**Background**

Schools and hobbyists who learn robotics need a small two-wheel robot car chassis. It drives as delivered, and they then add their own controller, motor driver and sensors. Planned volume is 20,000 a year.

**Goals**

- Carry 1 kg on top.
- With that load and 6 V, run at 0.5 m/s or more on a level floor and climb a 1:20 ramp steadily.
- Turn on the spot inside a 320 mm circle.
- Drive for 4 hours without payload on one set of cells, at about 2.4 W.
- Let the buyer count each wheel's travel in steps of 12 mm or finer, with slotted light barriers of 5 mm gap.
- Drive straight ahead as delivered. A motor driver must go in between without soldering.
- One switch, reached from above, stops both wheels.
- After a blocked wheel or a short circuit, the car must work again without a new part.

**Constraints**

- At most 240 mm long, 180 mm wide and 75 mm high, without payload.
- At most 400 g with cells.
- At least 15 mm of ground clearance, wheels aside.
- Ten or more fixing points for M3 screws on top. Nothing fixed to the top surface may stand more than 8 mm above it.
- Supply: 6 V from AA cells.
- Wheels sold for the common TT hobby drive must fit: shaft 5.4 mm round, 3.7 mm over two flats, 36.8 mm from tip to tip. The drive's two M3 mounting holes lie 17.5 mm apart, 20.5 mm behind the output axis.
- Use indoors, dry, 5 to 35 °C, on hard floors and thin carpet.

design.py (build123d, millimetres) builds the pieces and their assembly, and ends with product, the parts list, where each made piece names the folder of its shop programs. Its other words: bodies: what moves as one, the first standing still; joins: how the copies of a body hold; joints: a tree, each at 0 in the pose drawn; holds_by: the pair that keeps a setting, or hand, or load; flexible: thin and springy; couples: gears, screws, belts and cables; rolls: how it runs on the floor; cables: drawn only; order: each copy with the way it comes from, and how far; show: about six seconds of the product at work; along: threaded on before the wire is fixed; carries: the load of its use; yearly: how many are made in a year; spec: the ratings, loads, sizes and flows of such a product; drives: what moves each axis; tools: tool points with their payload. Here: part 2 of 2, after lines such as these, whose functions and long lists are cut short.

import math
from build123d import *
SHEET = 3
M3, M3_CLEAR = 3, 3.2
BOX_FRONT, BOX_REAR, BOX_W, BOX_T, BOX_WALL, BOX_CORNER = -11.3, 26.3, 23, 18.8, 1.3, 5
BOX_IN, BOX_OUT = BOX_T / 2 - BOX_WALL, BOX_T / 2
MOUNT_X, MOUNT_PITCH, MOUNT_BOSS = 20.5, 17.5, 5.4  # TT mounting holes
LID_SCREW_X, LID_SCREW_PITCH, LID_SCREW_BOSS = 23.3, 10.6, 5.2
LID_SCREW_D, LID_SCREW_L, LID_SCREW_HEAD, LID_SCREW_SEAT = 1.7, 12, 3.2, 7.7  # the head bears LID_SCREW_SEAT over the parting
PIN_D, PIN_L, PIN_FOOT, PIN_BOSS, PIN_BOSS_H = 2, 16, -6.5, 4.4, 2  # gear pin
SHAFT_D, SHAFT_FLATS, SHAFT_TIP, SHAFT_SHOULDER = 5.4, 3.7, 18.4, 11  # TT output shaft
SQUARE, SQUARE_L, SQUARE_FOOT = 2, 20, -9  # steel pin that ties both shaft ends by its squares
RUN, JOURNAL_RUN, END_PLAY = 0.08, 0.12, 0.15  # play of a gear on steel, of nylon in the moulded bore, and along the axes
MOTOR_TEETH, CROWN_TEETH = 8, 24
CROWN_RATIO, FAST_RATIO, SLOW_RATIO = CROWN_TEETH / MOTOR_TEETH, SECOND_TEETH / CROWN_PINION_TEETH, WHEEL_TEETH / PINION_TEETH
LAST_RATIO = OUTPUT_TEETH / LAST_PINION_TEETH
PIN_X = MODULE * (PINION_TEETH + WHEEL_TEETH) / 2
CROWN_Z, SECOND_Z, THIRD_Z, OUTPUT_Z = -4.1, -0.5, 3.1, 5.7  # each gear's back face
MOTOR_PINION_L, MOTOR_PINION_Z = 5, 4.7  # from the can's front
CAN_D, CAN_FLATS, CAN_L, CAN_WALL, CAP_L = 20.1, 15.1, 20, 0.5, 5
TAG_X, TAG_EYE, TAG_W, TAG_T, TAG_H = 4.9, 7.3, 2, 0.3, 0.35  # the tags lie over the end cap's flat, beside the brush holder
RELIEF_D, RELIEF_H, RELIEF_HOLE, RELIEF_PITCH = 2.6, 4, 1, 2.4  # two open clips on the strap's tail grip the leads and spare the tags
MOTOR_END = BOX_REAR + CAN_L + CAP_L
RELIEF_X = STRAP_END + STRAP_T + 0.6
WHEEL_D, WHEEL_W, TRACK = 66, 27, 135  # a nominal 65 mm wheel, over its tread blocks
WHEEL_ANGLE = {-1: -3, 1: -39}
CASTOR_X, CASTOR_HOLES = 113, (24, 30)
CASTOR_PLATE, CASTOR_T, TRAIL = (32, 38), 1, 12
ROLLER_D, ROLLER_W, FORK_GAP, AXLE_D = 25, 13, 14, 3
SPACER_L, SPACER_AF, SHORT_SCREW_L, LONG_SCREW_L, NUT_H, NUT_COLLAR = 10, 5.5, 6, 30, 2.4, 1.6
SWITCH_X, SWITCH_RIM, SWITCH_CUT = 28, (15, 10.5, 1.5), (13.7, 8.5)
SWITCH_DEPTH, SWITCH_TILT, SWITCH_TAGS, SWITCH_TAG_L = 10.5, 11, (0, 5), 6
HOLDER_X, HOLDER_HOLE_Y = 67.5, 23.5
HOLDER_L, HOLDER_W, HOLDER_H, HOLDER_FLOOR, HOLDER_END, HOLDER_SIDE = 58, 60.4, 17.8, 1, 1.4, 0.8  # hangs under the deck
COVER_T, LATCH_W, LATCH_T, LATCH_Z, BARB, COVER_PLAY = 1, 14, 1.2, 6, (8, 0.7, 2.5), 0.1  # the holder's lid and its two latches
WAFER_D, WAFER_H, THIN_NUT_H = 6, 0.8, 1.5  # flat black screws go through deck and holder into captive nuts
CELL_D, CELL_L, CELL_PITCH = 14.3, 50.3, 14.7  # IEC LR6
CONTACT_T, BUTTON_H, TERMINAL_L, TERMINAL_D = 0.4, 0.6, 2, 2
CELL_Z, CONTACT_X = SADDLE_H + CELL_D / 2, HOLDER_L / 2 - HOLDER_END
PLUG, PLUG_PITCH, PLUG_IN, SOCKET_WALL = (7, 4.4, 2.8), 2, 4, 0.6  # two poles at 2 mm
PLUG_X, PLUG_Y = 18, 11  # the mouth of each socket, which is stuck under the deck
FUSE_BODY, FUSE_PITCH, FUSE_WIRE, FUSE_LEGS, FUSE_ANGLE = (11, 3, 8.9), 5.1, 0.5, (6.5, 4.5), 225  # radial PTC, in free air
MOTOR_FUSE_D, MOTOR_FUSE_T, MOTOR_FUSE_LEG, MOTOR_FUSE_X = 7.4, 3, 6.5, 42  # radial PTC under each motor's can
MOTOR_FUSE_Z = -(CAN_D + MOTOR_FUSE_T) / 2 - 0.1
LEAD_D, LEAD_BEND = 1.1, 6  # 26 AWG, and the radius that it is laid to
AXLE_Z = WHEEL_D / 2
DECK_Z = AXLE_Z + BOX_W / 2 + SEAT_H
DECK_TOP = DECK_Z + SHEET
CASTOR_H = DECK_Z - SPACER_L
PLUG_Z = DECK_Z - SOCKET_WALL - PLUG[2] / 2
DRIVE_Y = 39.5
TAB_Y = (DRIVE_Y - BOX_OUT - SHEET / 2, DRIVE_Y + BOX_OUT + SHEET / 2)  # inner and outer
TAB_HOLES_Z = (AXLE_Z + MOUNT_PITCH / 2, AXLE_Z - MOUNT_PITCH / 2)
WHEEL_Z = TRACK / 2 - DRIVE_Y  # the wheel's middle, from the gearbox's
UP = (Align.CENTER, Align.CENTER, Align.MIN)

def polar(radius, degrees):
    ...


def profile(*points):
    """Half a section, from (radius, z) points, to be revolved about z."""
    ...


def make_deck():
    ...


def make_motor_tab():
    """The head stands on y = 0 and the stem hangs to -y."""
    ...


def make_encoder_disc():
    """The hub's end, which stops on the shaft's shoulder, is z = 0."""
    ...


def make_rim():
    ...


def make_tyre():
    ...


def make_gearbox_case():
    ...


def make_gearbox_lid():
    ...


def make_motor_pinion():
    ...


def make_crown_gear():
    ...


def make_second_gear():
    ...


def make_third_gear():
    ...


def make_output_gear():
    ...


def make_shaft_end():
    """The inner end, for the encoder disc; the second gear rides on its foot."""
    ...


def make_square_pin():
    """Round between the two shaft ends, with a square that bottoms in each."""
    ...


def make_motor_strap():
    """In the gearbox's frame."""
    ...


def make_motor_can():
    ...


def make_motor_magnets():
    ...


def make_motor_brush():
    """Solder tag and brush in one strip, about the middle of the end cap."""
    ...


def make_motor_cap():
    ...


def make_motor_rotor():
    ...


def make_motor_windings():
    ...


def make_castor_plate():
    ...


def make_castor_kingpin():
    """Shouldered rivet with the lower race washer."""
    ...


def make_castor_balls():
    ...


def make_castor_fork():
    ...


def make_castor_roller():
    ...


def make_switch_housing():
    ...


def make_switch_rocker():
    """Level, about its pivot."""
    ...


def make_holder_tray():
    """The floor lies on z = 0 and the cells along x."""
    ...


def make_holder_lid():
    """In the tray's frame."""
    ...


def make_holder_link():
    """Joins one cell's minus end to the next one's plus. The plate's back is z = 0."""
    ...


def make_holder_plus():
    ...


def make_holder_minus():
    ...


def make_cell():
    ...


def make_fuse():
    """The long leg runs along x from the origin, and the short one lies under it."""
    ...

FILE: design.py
def make_motor_fuse():
    """The motor's axis is the x axis. It is drawn with the bed of heat-conducting silicone that sticks it under the can."""
    with BuildPart() as fuse:
        with Locations((0, 0, MOTOR_FUSE_Z)):
            Cylinder(MOTOR_FUSE_D / 2, MOTOR_FUSE_T)
            fillet(fuse.edges().filter_by(GeomType.CIRCLE), 0.8)
            Cylinder(MOTOR_FUSE_D / 2 - 1, MOTOR_FUSE_T, align=UP)
        Cylinder(CAN_D / 2, 2 * MOTOR_FUSE_D, rotation=(0, 90, 0), mode=Mode.SUBTRACT)
        with BuildSketch(Plane.YZ), Locations((0, MOTOR_FUSE_Z)), GridLocations(FUSE_PITCH, 0, 2, 1):
            Circle(FUSE_WIRE / 2)
        extrude(amount=MOTOR_FUSE_LEG)
    return fuse.part


def make_lead_connector():
    """Plug and socket as mated, along x, with the socket's mouth at x = 0."""
    length, width, height = PLUG
    with BuildPart() as connector:
        Box(length, width + 2 * SOCKET_WALL, height + 2 * SOCKET_WALL, align=(Align.MAX, Align.CENTER, Align.CENTER))
        with Locations((-PLUG_IN, 0, 0)):
            Box(*PLUG, align=(Align.MIN, Align.CENTER, Align.CENTER))
        with Locations((0, 0, -height / 2 - SOCKET_WALL)):  # the rib that keys it
            Box(PLUG_IN, 1, 2 * SOCKET_WALL)
        with BuildSketch(Plane.YZ):  # the two channels in which the crimped leads meet
            with GridLocations(PLUG_PITCH, 0, 2, 1):
                Circle(LEAD_D / 2 + 0.02)
        extrude(amount=length, both=True, mode=Mode.SUBTRACT)
    return connector.part


# ---------------------------------------------------------------- bought: fasteners

def pan_screw(diameter, length, head, height, point):
    """Pan head with a cross recess on z = 0, shank to -z."""
    with BuildPart(mode=Mode.PRIVATE) as screw:
        Cylinder(head / 2, height, align=UP)
        fillet(screw.edges().group_by(Axis.Z)[-1], 0.55 * height)
        revolve(profile((0, 0), (0, -length), (point[0] / 2, -length), (diameter / 2, point[1] - length), (diameter / 2, 0)), Axis.Z)
        with BuildSketch(Plane.XZ, Plane.YZ):
            Polygon((-0.27 * head, height), (-0.08 * head, 0.3 * height), (0.08 * head, 0.3 * height), (0.27 * head, height), align=None)
        extrude(amount=0.06 * head, both=True, mode=Mode.SUBTRACT)
    return screw.part


def make_short_screw():
    return pan_screw(M3, SHORT_SCREW_L, 5.6, 2.4, (2.3, 0.36))


def make_long_screw():
    """A button head, low enough to leave the rim room to sway."""
    with BuildPart() as screw:
        with BuildSketch(Plane.XZ):
            with BuildLine():
                Polyline((1.15, 1.65), (0, 1.65), (0, -LONG_SCREW_L), (1.15, -LONG_SCREW_L), (M3 / 2, 0.36 - LONG_SCREW_L), (M3 / 2, 0), (2.85, 0), (2.85, 0.25))
                ThreePointArc((2.85, 0.25), (2.15, 1.1), (1.15, 1.65))
            make_face()
        revolve(axis=Axis.Z)
        with BuildSketch(Plane.XY.offset(0.6)):
            RegularPolygon(1, 6, major_radius=False)
        extrude(amount=1.1, mode=Mode.SUBTRACT)
    return screw.part


def make_lid_screw():
    return pan_screw(LID_SCREW_D, LID_SCREW_L, LID_SCREW_HEAD, 1.4, (0.3, 1.36))


def make_holder_screw():
    with BuildPart() as screw:
        Cylinder(WAFER_D / 2, WAFER_H, align=UP)
        fillet(screw.edges().group_by(Axis.Z)[-1], WAFER_H / 2)
        revolve(profile((0, 0), (0, -SHORT_SCREW_L), (1.15, -SHORT_SCREW_L), (M3 / 2, 0.36 - SHORT_SCREW_L), (M3 / 2, 0)), Axis.Z)
        with BuildSketch(Plane.XZ, Plane.YZ):
            Polygon((-1.4, WAFER_H), (-0.4, -0.7), (0.4, -0.7), (1.4, WAFER_H), align=None)
        extrude(amount=0.3, both=True, mode=Mode.SUBTRACT)
    return screw.part


def tapped_hexagon(length):
    with BuildPart(mode=Mode.PRIVATE) as hexagon:
        Cylinder(0.59 * SPACER_AF, length, align=UP)
        chamfer(hexagon.edges().filter_by(GeomType.CIRCLE), 0.4)
        with BuildSketch():
            RegularPolygon(SPACER_AF / 2, 6, major_radius=False)
            Circle(M3 / 2, mode=Mode.SUBTRACT)
        extrude(amount=length, mode=Mode.INTERSECT)
    return hexagon.part


def make_nut():
    """With a nylon ring, since the motors shake it and acrylic bears only a snug screw."""
    with BuildPart() as nut:
        add(tapped_hexagon(NUT_H))
        revolve(profile((M3 / 2, NUT_H), (2.6, NUT_H), (2.6, NUT_H + NUT_COLLAR - 0.4), (2.2, NUT_H + NUT_COLLAR), (M3 / 2, NUT_H + NUT_COLLAR)), Axis.Z)
    return nut.part


def make_holder_nut():
    return tapped_hexagon(THIN_NUT_H)


def make_spacer():
    return tapped_hexagon(SPACER_L)


def make_gear_pin():
    with BuildPart() as pin:
        Cylinder(PIN_D / 2, PIN_L, align=UP)
        chamfer(pin.edges().filter_by(GeomType.CIRCLE), 0.2)
    return pin.part


# ---------------------------------------------------------------- places

SIDES = {"left": -1, "right": 1}  # copy 1 of each drive piece is the left one


def drives(z=0.0, x=0.0, ratio=0.0, phase=0.0):
    """A place in both gearboxes, turned ratio times as far as the wheel."""
    return [Location((0, side * DRIVE_Y, AXLE_Z), (-90 * side, 0, 0)) * Location((x, 0, z), (0, 0, phase + ratio * WHEEL_ANGLE[side])) for side in SIDES.values()]


def motors(z=0.0, turning=False):
    """A place on both motors' shafts."""
    seat = Plane((BOX_REAR, 0, 0), x_dir=(0, -1, 0), z_dir=(-1, 0, 0)).location
    return [box * seat * Location((0, 0, z), (0, 0, turning * (180 / MOTOR_TEETH + RATIO * WHEEL_ANGLE[side]))) for box, side in zip(drives(), SIDES.values())]


RATIO = CROWN_RATIO * FAST_RATIO * SLOW_RATIO * LAST_RATIO
FLIP = Location((0, 0, 0), (180, 0, 0))
CASTOR = Location((CASTOR_X, 0, CASTOR_H))
HOLDER = Location((HOLDER_X, 0, DECK_Z)) * FLIP
SPACERS = [(CASTOR_X + i * CASTOR_HOLES[0] / 2, j * CASTOR_HOLES[1] / 2) for i in (-1, 1) for j in (-1, 1)]
BOLTS = [Location((MOUNT_X, side * DRIVE_Y, z), (-90 * side, 0, 0)) for side in SIDES.values() for z in TAB_HOLES_Z]
ROCKER_AT = (SWITCH_X, 0, DECK_TOP + SWITCH_RIM[2] / 2)
ROLLER_AT = (CASTOR_X + TRAIL, 0, ROLLER_D / 2)


def in_holder(end, row, inward=0.0):
    """A place on the holder's front (-1) or rear (1) wall, facing along a row of cells."""
    return HOLDER * Location((end * (CONTACT_X - inward), row * CELL_PITCH, CELL_Z), (0, -90 * end, 0))


# ---------------------------------------------------------------- product

MOTOR_RPM, MOTOR_STALL, EFFICIENCY = 9600, 0.0028, 0.6  # at 6 V; N m; four greased plastic meshes
STALL = round(MOTOR_STALL * RATIO * EFFICIENCY, 2)  # N m at the wheel
MOTOR = f"small brushed DC motor 130, 6 V, {MOTOR_RPM} rpm, 1 A at stall, knurled shaft"
CASTOR_UNIT = "swivel castor, top plate 38 x 32, 25 x 13 nylon, 10 kg"
SWITCH = "rectangular rocker switch 15 x 10.5, for a 3 mm panel, 1-pole, 3 A"
HOLDER_UNIT = f"battery holder 4 x AA with snap-on lid, {HOLDER_L} x {HOLDER_W} x {HOLDER_H + COVER_T:g}, solder terminals, 6 V, 2 A"
BLACK, YELLOW, WHITE = "#0c0c0e plastic", "#f0c010 plastic", "#f2f0e8 plastic"


def made(folder, material, finish):
    return {"folder": folder, "material": material, "finish": finish}


def bought(name, material, finish, grams):
    return {"bought": name, "material": material, "finish": finish, "grams": grams}


def hinge(name, at, axis, on="chassis"):
    return {"name": name, "type": "hinge", "on": on, "moves": name, "at": list(at), "axis": list(axis)}


def put(copies, way=None, travel=40):
    return {"put": copies, "from": list(way), "travel": travel} if way else {"put": copies}


bodies, joins, joints, couples, wheel_drives, units, fitting, wheels_on = {"chassis": []}, [], [], [], [], [], [], []
for n, (name, side) in enumerate(SIDES.items(), 1):
    y, out, inward, pair = side * DRIVE_Y, (0, side, 0), (0, -side, 0), (2 * n - 1, 2 * n)
    wheel, third, second, crown, rotor = (f"{name} {what}" for what in ("wheel", "third gear", "second gear", "crown gear", "rotor"))
    stator = [f"Motor can-{n}", f"Motor magnets-{n}", f"Motor cap-{n}", *[f"Motor brush-{k}" for k in pair]]
    bodies |= {wheel: [f"{piece}-{n}" for piece in ("Output gear", "Square pin", "Shaft end", "Encoder disc", "Rim", "Tyre")],
               third: [f"Third gear-{n}"], second: [f"Second gear-{n}"], crown: [f"Crown gear-{n}"],
               rotor: [f"Motor rotor-{n}", f"Motor windings-{n}", f"Motor pinion-{n}"]}
    # Rim and disc are pressed onto crush ribs, not all round; the tyre is stretched over the rim's lip and grips its bed
    joins += [[f"Square pin-{n}", f"Shaft end-{n}", "press"], [f"Output gear-{n}", f"Square pin-{n}", "press"],
              [f"Motor pinion-{n}", f"Motor rotor-{n}", "press"], [f"Encoder disc-{n}", f"Shaft end-{n}", "press"], [f"Rim-{n}", f"Output gear-{n}", "press"],
              [f"Tyre-{n}", f"Rim-{n}", "snap"], [f"Motor strap-{n}", f"Gearbox case-{n}", "snap"], [f"Motor strap-{n}", f"Gearbox lid-{n}", "snap"],
              [f"Motor fuse-{n}", f"Motor can-{n}", "glue"], [f"Lead connector-{n}", "Deck-1", "glue"]]
    # Teeth, pins and journals run in silicone grease, which is no piece
    joints += [hinge(wheel, (0, y, AXLE_Z), (0, 1, 0)), hinge(third, (PIN_X, y, AXLE_Z), (0, 1, 0)), hinge(second, (0, y, AXLE_Z), (0, 1, 0)),
               hinge(crown, (PIN_X, y, AXLE_Z), (0, 1, 0)), hinge(rotor, (BOX_REAR, y, AXLE_Z), (1, 0, 0))]
    couples += [{"follows": third, "drive": wheel, "ratio": -LAST_RATIO, "between": [f"Third gear-{n}", f"Output gear-{n}"]},
                {"follows": second, "drive": third, "ratio": -SLOW_RATIO, "between": [f"Second gear-{n}", f"Third gear-{n}"]},
                {"follows": crown, "drive": second, "ratio": -FAST_RATIO, "between": [f"Crown gear-{n}", f"Second gear-{n}"]},
                {"follows": rotor, "drive": crown, "ratio": side * CROWN_RATIO, "between": [f"Motor pinion-{n}", f"Crown gear-{n}"]}]
    wheel_drives.append({"joint": wheel, "by": [f"Motor can-{n}", f"Motor rotor-{n}"], "rated": STALL / 4, "peak": STALL, "speed": 6 * MOTOR_RPM / RATIO, "brake": False})
    units += [
        {"group": f"{name} motor", "steps": [put([*stator, f"Motor rotor-{n}", f"Motor windings-{n}"]), put([f"Motor pinion-{n}"], (-1, 0, 0), 10)]},
        {"group": f"{name} shaft", "steps": [put([f"Shaft end-{n}"]), put([f"Square pin-{n}"], out, 12)]},
        {"group": f"{name} gear motor", "steps": [
            put([f"Gearbox case-{n}"]), put([f"Gear pin-{n}"], out), put([f"@{name} shaft"], out),
            *[put([f"{piece}-{n}"], out) for piece in ("Crown gear", "Second gear", "Third gear", "Output gear", "Gearbox lid")],
            put([f"Lid screw-{k}" for k in pair], out, 20), put([f"@{name} motor"], (1, 0, 0), 25), put([f"Motor strap-{n}"], (1, 0, 0), 30),
            put([f"Encoder disc-{n}"], inward, 10), put([f"Motor fuse-{n}"], (0, 0, -1), 10)]},
        {"group": f"{name} outer tab", "steps": [put([f"Motor tab-{pair[1]}"]), put([f"Long screw-{k}" for k in pair], out)]},
        {"group": f"{name} road wheel", "steps": [put([f"Rim-{n}"]), put([f"Tyre-{n}"], out)]}]
    # The gear motor comes up beside the inner tab, the outer tab follows on its two screws, and an open spanner holds each nut from below
    fitting += [put([f"@{name} gear motor"], (0, 0, -1)), put([f"@{name} outer tab"], out), put([f"Nut-{k}" for k in pair], inward, 8)]
    wheels_on.append(put([f"@{name} road wheel"], out, 25))


def lead(colour, *points):
    """A wire through these points, heading at each along the arc through it and its two neighbours."""
    pulls = [(Vector(b) - Vector(a)) / math.dist(a, b) ** 2 for a, b in zip(points, points[1:])]
    ways = [(before + after).normalized() for before, after in zip((pulls[0], *pulls), (*pulls, pulls[-1]))]
    chord = pulls[-1].normalized()
    ways[-1] = chord * 2 * chord.dot(ways[-2]) - ways[-2]  # the last arc runs on to its end
    return {"d": LEAD_D, "finish": f"{colour} pvc", "through": [["chassis", list(point), [round(v, 3) for v in way]] for point, way in zip(points, ways)]}


def sided(side, *points):
    return [(x, side * y, z) for x, y, z in points]


# Supply: one rail, 6 V from four AA cells in series, 0.4 A running and 1.5 A with both motors stalled.
# Fuse: a PTC on the holder's plus terminal holds 0.9 A and trips at 1.8 A, within the 2 A of holder and plugs. It guards against a short.
# Stall: each motor has a PTC of its own, stuck to its can. It holds 0.4 A; warmed by a stalled motor (0.6 to 0.8 A) it trips at 0.65 A by 40 C and at 0.5 A by 60 C.
# Stop: the 3 A rocker switch breaks the plus lead, and so cuts both drives.
# Left and right motor, 1 A each at stall: a red lead from the switch and a black one from the holder's minus, 26 AWG, through a keyed 2 A plug.
# From the plugs the leads run under the deck, over the motors and down through the straps' clips, clear of the holder's lid.
# As wired it runs straight ahead; to steer, the buyer plugs a dual H-bridge in between the two sockets and the two plugs.
# There is no brake, fan, sensor or board: the light forks for the encoder discs are the buyer's too.
POST_X, POST_Y, POST_Z = HOLDER_X - HOLDER_L / 2 - TERMINAL_L, 1.5 * CELL_PITCH, DECK_Z - CELL_Z
FUSE = Location((POST_X + TERMINAL_L / 2, POST_Y, POST_Z + (TERMINAL_D + FUSE_WIRE) / 2), (0, 0, FUSE_ANGLE)) * Location((-0.5, 0, 0))
FUSE_OUT = [round(v, 1) for v in (FUSE * Location((FUSE_LEGS[0] - FUSE_LEGS[1], 0, -FUSE_PITCH))).position]
SWITCH_IN, SWITCH_OUT, SWITCH_TAG_Z = *(SWITCH_X - x for x in SWITCH_TAGS), DECK_TOP - SWITCH_DEPTH - SWITCH_TAG_L + 1
MOTOR_TAG_X, MOTOR_TAG_Y = MOTOR_END - CAP_L / 2, DRIVE_Y + CAN_FLATS / 2 + TAG_H + TAG_T
LEG_X, LEG_Z = MOTOR_FUSE_X + MOTOR_FUSE_LEG, AXLE_Z + MOTOR_FUSE_Z
PLUG_BACK, SOCKET_BACK, TUCKED = PLUG_X - PLUG_IN + PLUG[0], PLUG_X - PLUG[0], DECK_Z - LEAD_D
RED_Y, BLACK_Y = PLUG_Y - PLUG_PITCH / 2, PLUG_Y + PLUG_PITCH / 2


def bend(x, y, z, *degrees):
    """Points of a lead's bend round the centre (x, z)."""
    return [(round(x + dx, 1), y, round(z + dz, 1)) for dx, dz in (polar(LEAD_BEND, angle) for angle in degrees)]


cables = [lead("red", FUSE_OUT, (36.5, 17, 28.5), (35, 10, 28.5), (31.5, 4.5, 30.5), (SWITCH_IN, 1.4, SWITCH_TAG_Z))]
for side in SIDES.values():
    home = [(30, -19, 34), (21, -14.5, 32), (13, -12.5, 31.5)] if side < 0 else [(31, -17, 32), (26, -9, 28.5), (22, 1, 28), (18, 8.5, 29), (13, 11.5, 30.5)]
    red, black = ([(x, y, PLUG_Z) for x in (SOCKET_BACK - 1, SOCKET_BACK, PLUG_X, PLUG_BACK, PLUG_BACK + 1)] for y in (RED_Y, BLACK_Y))
    red_turn, black_turn = (bend(SOCKET_BACK - 1, y, PLUG_Z - LEAD_BEND, 240, 180, 120) for y in (RED_Y, BLACK_Y))
    inner, outer = ([*bend(RELIEF_X - LEAD_BEND, y, TUCKED - LEAD_BEND, 90, 45, 0), *[(RELIEF_X, y, AXLE_Z + z) for z in (RELIEF_H, 0, -RELIEF_H / 2, -RELIEF_H)]]
                    for y in (DRIVE_Y - RELIEF_PITCH / 2, DRIVE_Y + RELIEF_PITCH / 2))
    cables += [
        lead("red", *sided(side, (SWITCH_OUT, 1.4, SWITCH_TAG_Z), (19, 5.5, 32.5), (13, 9, 31.5), *red_turn, *red[:3])),
        lead("red", *sided(side, *red[2:], (27.5, 12, 44), (31.5, 19.5, TUCKED), (34, 27, TUCKED), (38, 33, TUCKED), (43, 37, TUCKED), *inner,
                           (53, 37.7, 23.5), (LEG_X, DRIVE_Y - FUSE_PITCH / 2, LEG_Z))),
        lead("red", *sided(side, (LEG_X, DRIVE_Y + FUSE_PITCH / 2, LEG_Z), (MOTOR_TAG_X, 45.5, 23), (MOTOR_TAG_X, MOTOR_TAG_Y, AXLE_Z - TAG_EYE))),
        lead("black", (POST_X, -POST_Y, POST_Z), *home, *sided(side, *black_turn, *black[:3])),
        lead("black", *sided(side, *black[2:], (26.5, 13.5, 44), (29.5, 20, TUCKED), (32, 28, TUCKED), (36.5, 34.5, TUCKED), (42, 39, TUCKED), *outer,
                             *bend(RELIEF_X + LEAD_BEND, DRIVE_Y + RELIEF_PITCH / 2, AXLE_Z - RELIEF_H, 225, 270, 315, 360),
                             (64, 42.5, 36.5), (57.5, 45.5, 41), (MOTOR_TAG_X, MOTOR_TAG_Y, AXLE_Z + TAG_EYE)))]

product = {
    "name": "Two-wheel robot car chassis",
    "yearly": 20000,
    "pieces": {
        "Deck": made("deck", "acrylic", BLACK),
        "Motor tab": made("motor_tab", "acrylic", BLACK),
        "Encoder disc": made("encoder_disc", "ABS", BLACK),
        "Rim": made("rim", "ABS", YELLOW),
        "Tyre": made("tyre", "rubber NR", "black rubber"),
        "Gearbox case": made("gearbox_case", "ABS", YELLOW),
        "Gearbox lid": made("gearbox_lid", "ABS", YELLOW),
        "Motor pinion": made("motor_pinion", "PA6", WHITE),
        "Crown gear": made("crown_gear", "acetal (POM)", WHITE),
        "Second gear": made("second_gear", "PA6", WHITE),
        "Third gear": made("third_gear", "acetal (POM)", WHITE),
        "Output gear": made("output_gear", "PA6", WHITE),
        "Shaft end": made("shaft_end", "PA6", WHITE),
        "Square pin": made("square_pin", "stainless steel 304", "steel"),
        "Motor strap": {**made("motor_strap", "TPU", "clear"), "flexible": True},
        "Gear pin": {"bought": f"ISO2338 {PIN_D}x{PIN_L}"},
        "Lid screw": {"bought": f"TAPPING {LID_SCREW_D}x{LID_SCREW_L}"},
        "Motor can": bought(MOTOR, "steel", "zinc steel", 5.5),
        "Motor magnets": bought(MOTOR, "ferrite", "dark grey", 4.2),
        "Motor cap": bought(MOTOR, "nylon", "#c8203a plastic", 0.8),
        "Motor brush": bought(MOTOR, "brass", "brass", 0.05),
        "Motor rotor": bought(MOTOR, "steel", "steel", 4),
        "Motor windings": bought(MOTOR, "copper", "copper", 2),
        "Castor plate": bought(CASTOR_UNIT, "steel", "zinc steel", 9),
        "Castor kingpin": bought(CASTOR_UNIT, "steel", "zinc steel", 2.5),
        "Castor balls": bought(CASTOR_UNIT, "steel", "steel", 1.8),
        "Castor fork": bought(CASTOR_UNIT, "steel", "zinc steel", 10),
        "Castor roller": bought(CASTOR_UNIT, "nylon", WHITE, 5),
        "Spacer": {**bought("brass hexagon spacer M3 x 10, tapped right through", "brass", "brass", 1.76),
                   "threads": [{"male": False, "d": M3, "pitch": 0.5, "from": [0, 0, z], "to": [0, 0, SPACER_L / 2]} for z in (0, SPACER_L)]},
        "Short screw": {"bought": f"ISO7045 M3x{SHORT_SCREW_L}", "finish": "nickel"},  # with a nylon locking patch, as liquid lockers craze acrylic
        "Long screw": {"bought": f"ISO7380 M3x{LONG_SCREW_L}", "finish": "nickel"},
        "Nut": {"bought": "ISO10511 M3", "finish": "nickel"},
        "Switch housing": bought(SWITCH, "pa66", WHITE, 1.4),  # its two tags are brass
        "Switch rocker": bought(SWITCH, "pa66", WHITE, 0.5),
        "Holder tray": bought(HOLDER_UNIT, "polypropylene", "black plastic", 10),
        "Holder lid": bought(HOLDER_UNIT, "polypropylene", "black plastic", 4),
        "Holder link": {**bought(HOLDER_UNIT, "spring steel", "nickel", 0.5), "flexible": True},
        "Holder plus": bought(HOLDER_UNIT, "brass", "nickel", 0.2),
        "Holder minus": {**bought(HOLDER_UNIT, "spring steel", "nickel", 0.4), "flexible": True},
        "Holder screw": {**bought(f"wafer-head screw M3 x {SHORT_SCREW_L}, head {WAFER_D} x {WAFER_H}, cross recess", "steel", "blackened steel", 0.5),  # with a nylon locking patch
                         "threads": [{"male": True, "d": M3, "pitch": 0.5, "from": [0, 0, 0], "to": [0, 0, -SHORT_SCREW_L]}]},
        "Holder nut": {"bought": "ISO4035 M3", "finish": "nickel"},
        "Cell": {"bought": "CELL AA", "material": "alkaline cell", "finish": "steel", "grams": 23},
        "Fuse": bought("resettable fuse PTC, radial, 30 V, holds 0.9 A, trips at 1.8 A", "copper", "#d8a838 plastic", 0.5),  # copper legs on a coated polymer chip
        "Motor fuse": bought("resettable fuse PTC, radial, 60 V, holds 0.4 A, trips at 0.8 A", "copper", "#d8a838 plastic", 0.3),  # likewise
        "Lead connector": bought("keyed wire-to-wire plug and socket, 2 poles at 2 mm, 2 A, with an adhesive pad", "nylon", WHITE, 0.25),
    },
    "bodies": {**bodies, "swivel": ["Castor fork-1"], "roller": ["Castor roller-1"], "rocker": ["Switch rocker-1"]},
    "joins": [*joins, ["Switch housing-1", "Deck-1", "snap"], ["Holder lid-1", "Holder tray-1", "snap"], ["Fuse-1", "Holder plus-1", "solder"],
              *[[f"Holder {pole}-1", "Holder tray-1", "press"] for pole in ("plus", "minus")]],  # riveted tight by the holder's maker
    "joints": [*joints, hinge("swivel", (CASTOR_X, 0, CASTOR_H), (0, 0, 1)), hinge("roller", ROLLER_AT, (0, 1, 0), on="swivel"),
               {**hinge("rocker", ROCKER_AT, (0, -1, 0)), "range": [0, 2 * SWITCH_TILT], "holds_by": ["Switch rocker-1", "Switch housing-1"]}],  # by its own toggle spring
    "couples": couples,
    "drives": wheel_drives,
    "rolls": {"along": [-1, 0, 0], "wheels": [["left wheel", "Tyre-1"], ["right wheel", "Tyre-2"], ["roller", "Castor roller-1"]]},
    "tools": [{"on": "Deck-1", "at": [SWITCH_X, 0, DECK_TOP], "payload_kg": 1}],
    "carries": [{"on": ["Deck-1"], "newtons": 10}],
    "cables": cables,
    "order": [
        *units,
        put(["Deck-1"]),
        put(["Motor tab-1", "Motor tab-3"], (0, 0, 1)),
        put(["Switch housing-1", "Switch rocker-1"], (0, 0, 1), 25),
        *fitting,
        {"group": "supply", "steps": [put(["Holder tray-1", "Holder plus-1", "Holder minus-1", *[f"Holder link-{k}" for k in range(1, 4)]]),
                                      put(["Holder nut-1", "Holder nut-2"], (0, 0, -1), 25), put(["Fuse-1"], (0, 0, 1), 20)]},
        put(["@supply"], (0, 0, -1)),
        put(["Holder screw-1", "Holder screw-2"], (0, 0, 1), 15),
        put([f"Spacer-{k}" for k in range(1, 5)], (0, 0, -1), 20),
        put([f"Short screw-{k}" for k in range(1, 5)], (0, 0, 1), 15),
        put([f"Castor {piece}-1" for piece in ("plate", "kingpin", "balls", "fork", "roller")], (0, 0, -1), 20),
        put([f"Short screw-{k}" for k in range(5, 9)], (0, 0, -1)),
        *wheels_on,
        put(["Lead connector-1", "Lead connector-2"], (0, 0, -1), 30),
        put([f"Cell-{k}" for k in range(1, 5)], (0, 0, -1), 25),
        put(["Holder lid-1"], (0, 0, -1), 20),
    ],
    "show": [
        {"move": {"rocker": 2 * SWITCH_TILT}, "seconds": 0.5},
        {"move": {"roll": 300}, "seconds": 2},
        {"move": {"roll": 270, "swivel": 180}, "seconds": 0.7},
        {"move": {"roll": -30}, "seconds": 1.8},
        {"move": {"roll": 0, "swivel": 360}, "seconds": 0.7},
        {"move": {"rocker": 0}, "seconds": 0.4},
    ],
    "spec": {"size": [217, TRACK + WHEEL_W, WHEEL_D], "grams": 360, "volts": 6, "watts": 2.4, "run_hours": 4,
             "loads": [{"joint": f"{name} wheel", "newton_metres": STALL} for name in SIDES]},
}

if __name__ == "__main__":
    tab, disc, rim, tyre = make_motor_tab(), make_encoder_disc(), make_rim(), make_tyre()
    case, lid, strap, gear_pin, lid_screw = make_gearbox_case(), make_gearbox_lid(), make_motor_strap(), make_gear_pin(), make_lid_screw()
    pinion, crown_gear, second_gear, third_gear = make_motor_pinion(), make_crown_gear(), make_second_gear(), make_third_gear()
    output_gear, shaft_end, square_pin = make_output_gear(), make_shaft_end(), make_square_pin()
    can, magnets, cap, brush = make_motor_can(), make_motor_magnets(), make_motor_cap(), make_motor_brush()
    armature, windings, link, cell = make_motor_rotor(), make_motor_windings(), make_holder_link(), make_cell()
    spacer, short_screw, long_screw, nut, holder_screw = make_spacer(), make_short_screw(), make_long_screw(), make_nut(), make_holder_screw()
    connector, holder_nut, motor_fuse = make_lead_connector(), make_holder_nut(), make_motor_fuse()
    assembly = Compound(children=[
        Location((0, 0, DECK_Z)) * make_deck(),  # Deck-1
        *[Location((MOUNT_X, side * y + SHEET / 2, DECK_TOP), (90, 0, 0)) * tab for side in SIDES.values() for y in TAB_Y],  # Motor tab
        *[place * case for place in drives()],  # Gearbox case
        *[place * lid for place in drives()],  # Gearbox lid
        *[place * Location((0, way * LID_SCREW_PITCH / 2, 0)) * lid_screw for place in drives(LID_SCREW_SEAT, LID_SCREW_X) for way in (1, -1)],  # Lid screw
        *[place * gear_pin for place in drives(PIN_FOOT, PIN_X)],  # Gear pin
        *[place * crown_gear for place in drives(CROWN_Z, PIN_X, -FAST_RATIO * SLOW_RATIO * LAST_RATIO)],  # Crown gear
        *[place * second_gear for place in drives(SECOND_Z, 0, SLOW_RATIO * LAST_RATIO, 180)],  # Second gear
        *[place * third_gear for place in drives(THIRD_Z, PIN_X, -LAST_RATIO)],  # Third gear
        *[place * output_gear for place in drives(OUTPUT_Z, 0, 1)],  # Output gear
        *[place * square_pin for place in drives(SQUARE_FOOT, 0, 1)],  # Square pin
        *[place * FLIP * shaft_end for place in drives(SECOND_Z - END_PLAY, 0, 1)],  # Shaft end
        *[place * FLIP * disc for place in drives(-SHAFT_SHOULDER, 0, 1)],  # Encoder disc
        *[place * rim for place in drives(WHEEL_Z, 0, 1)],  # Rim
        *[place * tyre for place in drives(WHEEL_Z, 0, 1)],  # Tyre
        *[place * can for place in motors()],  # Motor can
        *[place * magnets for place in motors()],  # Motor magnets
        *[place * cap for place in motors()],  # Motor cap
        *[place * Location((0, 0, 0), (0, turn, 0)) * brush for place in motors(-CAN_L - CAP_L / 2) for turn in (0, 180)],  # Motor brush
        *[place * armature for place in motors(0, True)],  # Motor rotor
        *[place * windings for place in motors(0, True)],  # Motor windings
        *[place * pinion for place in motors(MOTOR_PINION_Z, True)],  # Motor pinion
        *[place * strap for place in drives()],  # Motor strap
        *[place * Location((0, 0, BOX_OUT + SHEET)) * long_screw for place in BOLTS],  # Long screw
        *[place * Location((0, 0, -BOX_OUT - SHEET), (0, 0, 30)) * FLIP * nut for place in BOLTS],  # Nut
        *[Location((x, y, CASTOR_H)) * spacer for x, y in SPACERS],  # Spacer
        *[Location((x, y, DECK_TOP)) * short_screw for x, y in SPACERS],  # Short screw
        *[Location((x, y, CASTOR_H - CASTOR_T)) * FLIP * short_screw for x, y in SPACERS],  # Short screw
        CASTOR * make_castor_plate(),  # Castor plate-1
        CASTOR * make_castor_kingpin(),  # Castor kingpin-1
        CASTOR * make_castor_balls(),  # Castor balls-1
        CASTOR * make_castor_fork(),  # Castor fork-1
        Location(ROLLER_AT, (90, 0, 0)) * make_castor_roller(),  # Castor roller-1
        Location((SWITCH_X, 0, DECK_TOP)) * make_switch_housing(),  # Switch housing-1
        Location(ROCKER_AT, (0, SWITCH_TILT, 0)) * make_switch_rocker(),  # Switch rocker-1
        HOLDER * make_holder_tray(),  # Holder tray-1
        HOLDER * make_holder_lid(),  # Holder lid-1
        in_holder(-1, -1.5) * make_holder_plus(),  # Holder plus-1
        in_holder(-1, 1.5) * make_holder_minus(),  # Holder minus-1
        *[in_holder(end, row) * link for end, row in ((1, -1), (-1, 0), (1, 1))],  # Holder link
        FUSE * make_fuse(),  # Fuse-1
        *[Location((MOTOR_FUSE_X, side * DRIVE_Y, AXLE_Z)) * motor_fuse for side in SIDES.values()],  # Motor fuse
        *[Location((HOLDER_X, side * HOLDER_HOLE_Y, DECK_TOP)) * holder_screw for side in SIDES.values()],  # Holder screw
        *[HOLDER * Location((0, -side * HOLDER_HOLE_Y, HOLDER_FLOOR)) * holder_nut for side in SIDES.values()],  # Holder nut
        *[in_holder((-1) ** k, k - 1.5, 2 * CONTACT_X - CONTACT_T - BUTTON_H - CELL_L) * cell for k in range(4)],  # Cell
        *[Location((PLUG_X, side * PLUG_Y, PLUG_Z)) * connector for side in SIDES.values()],  # Lead connector
    ])
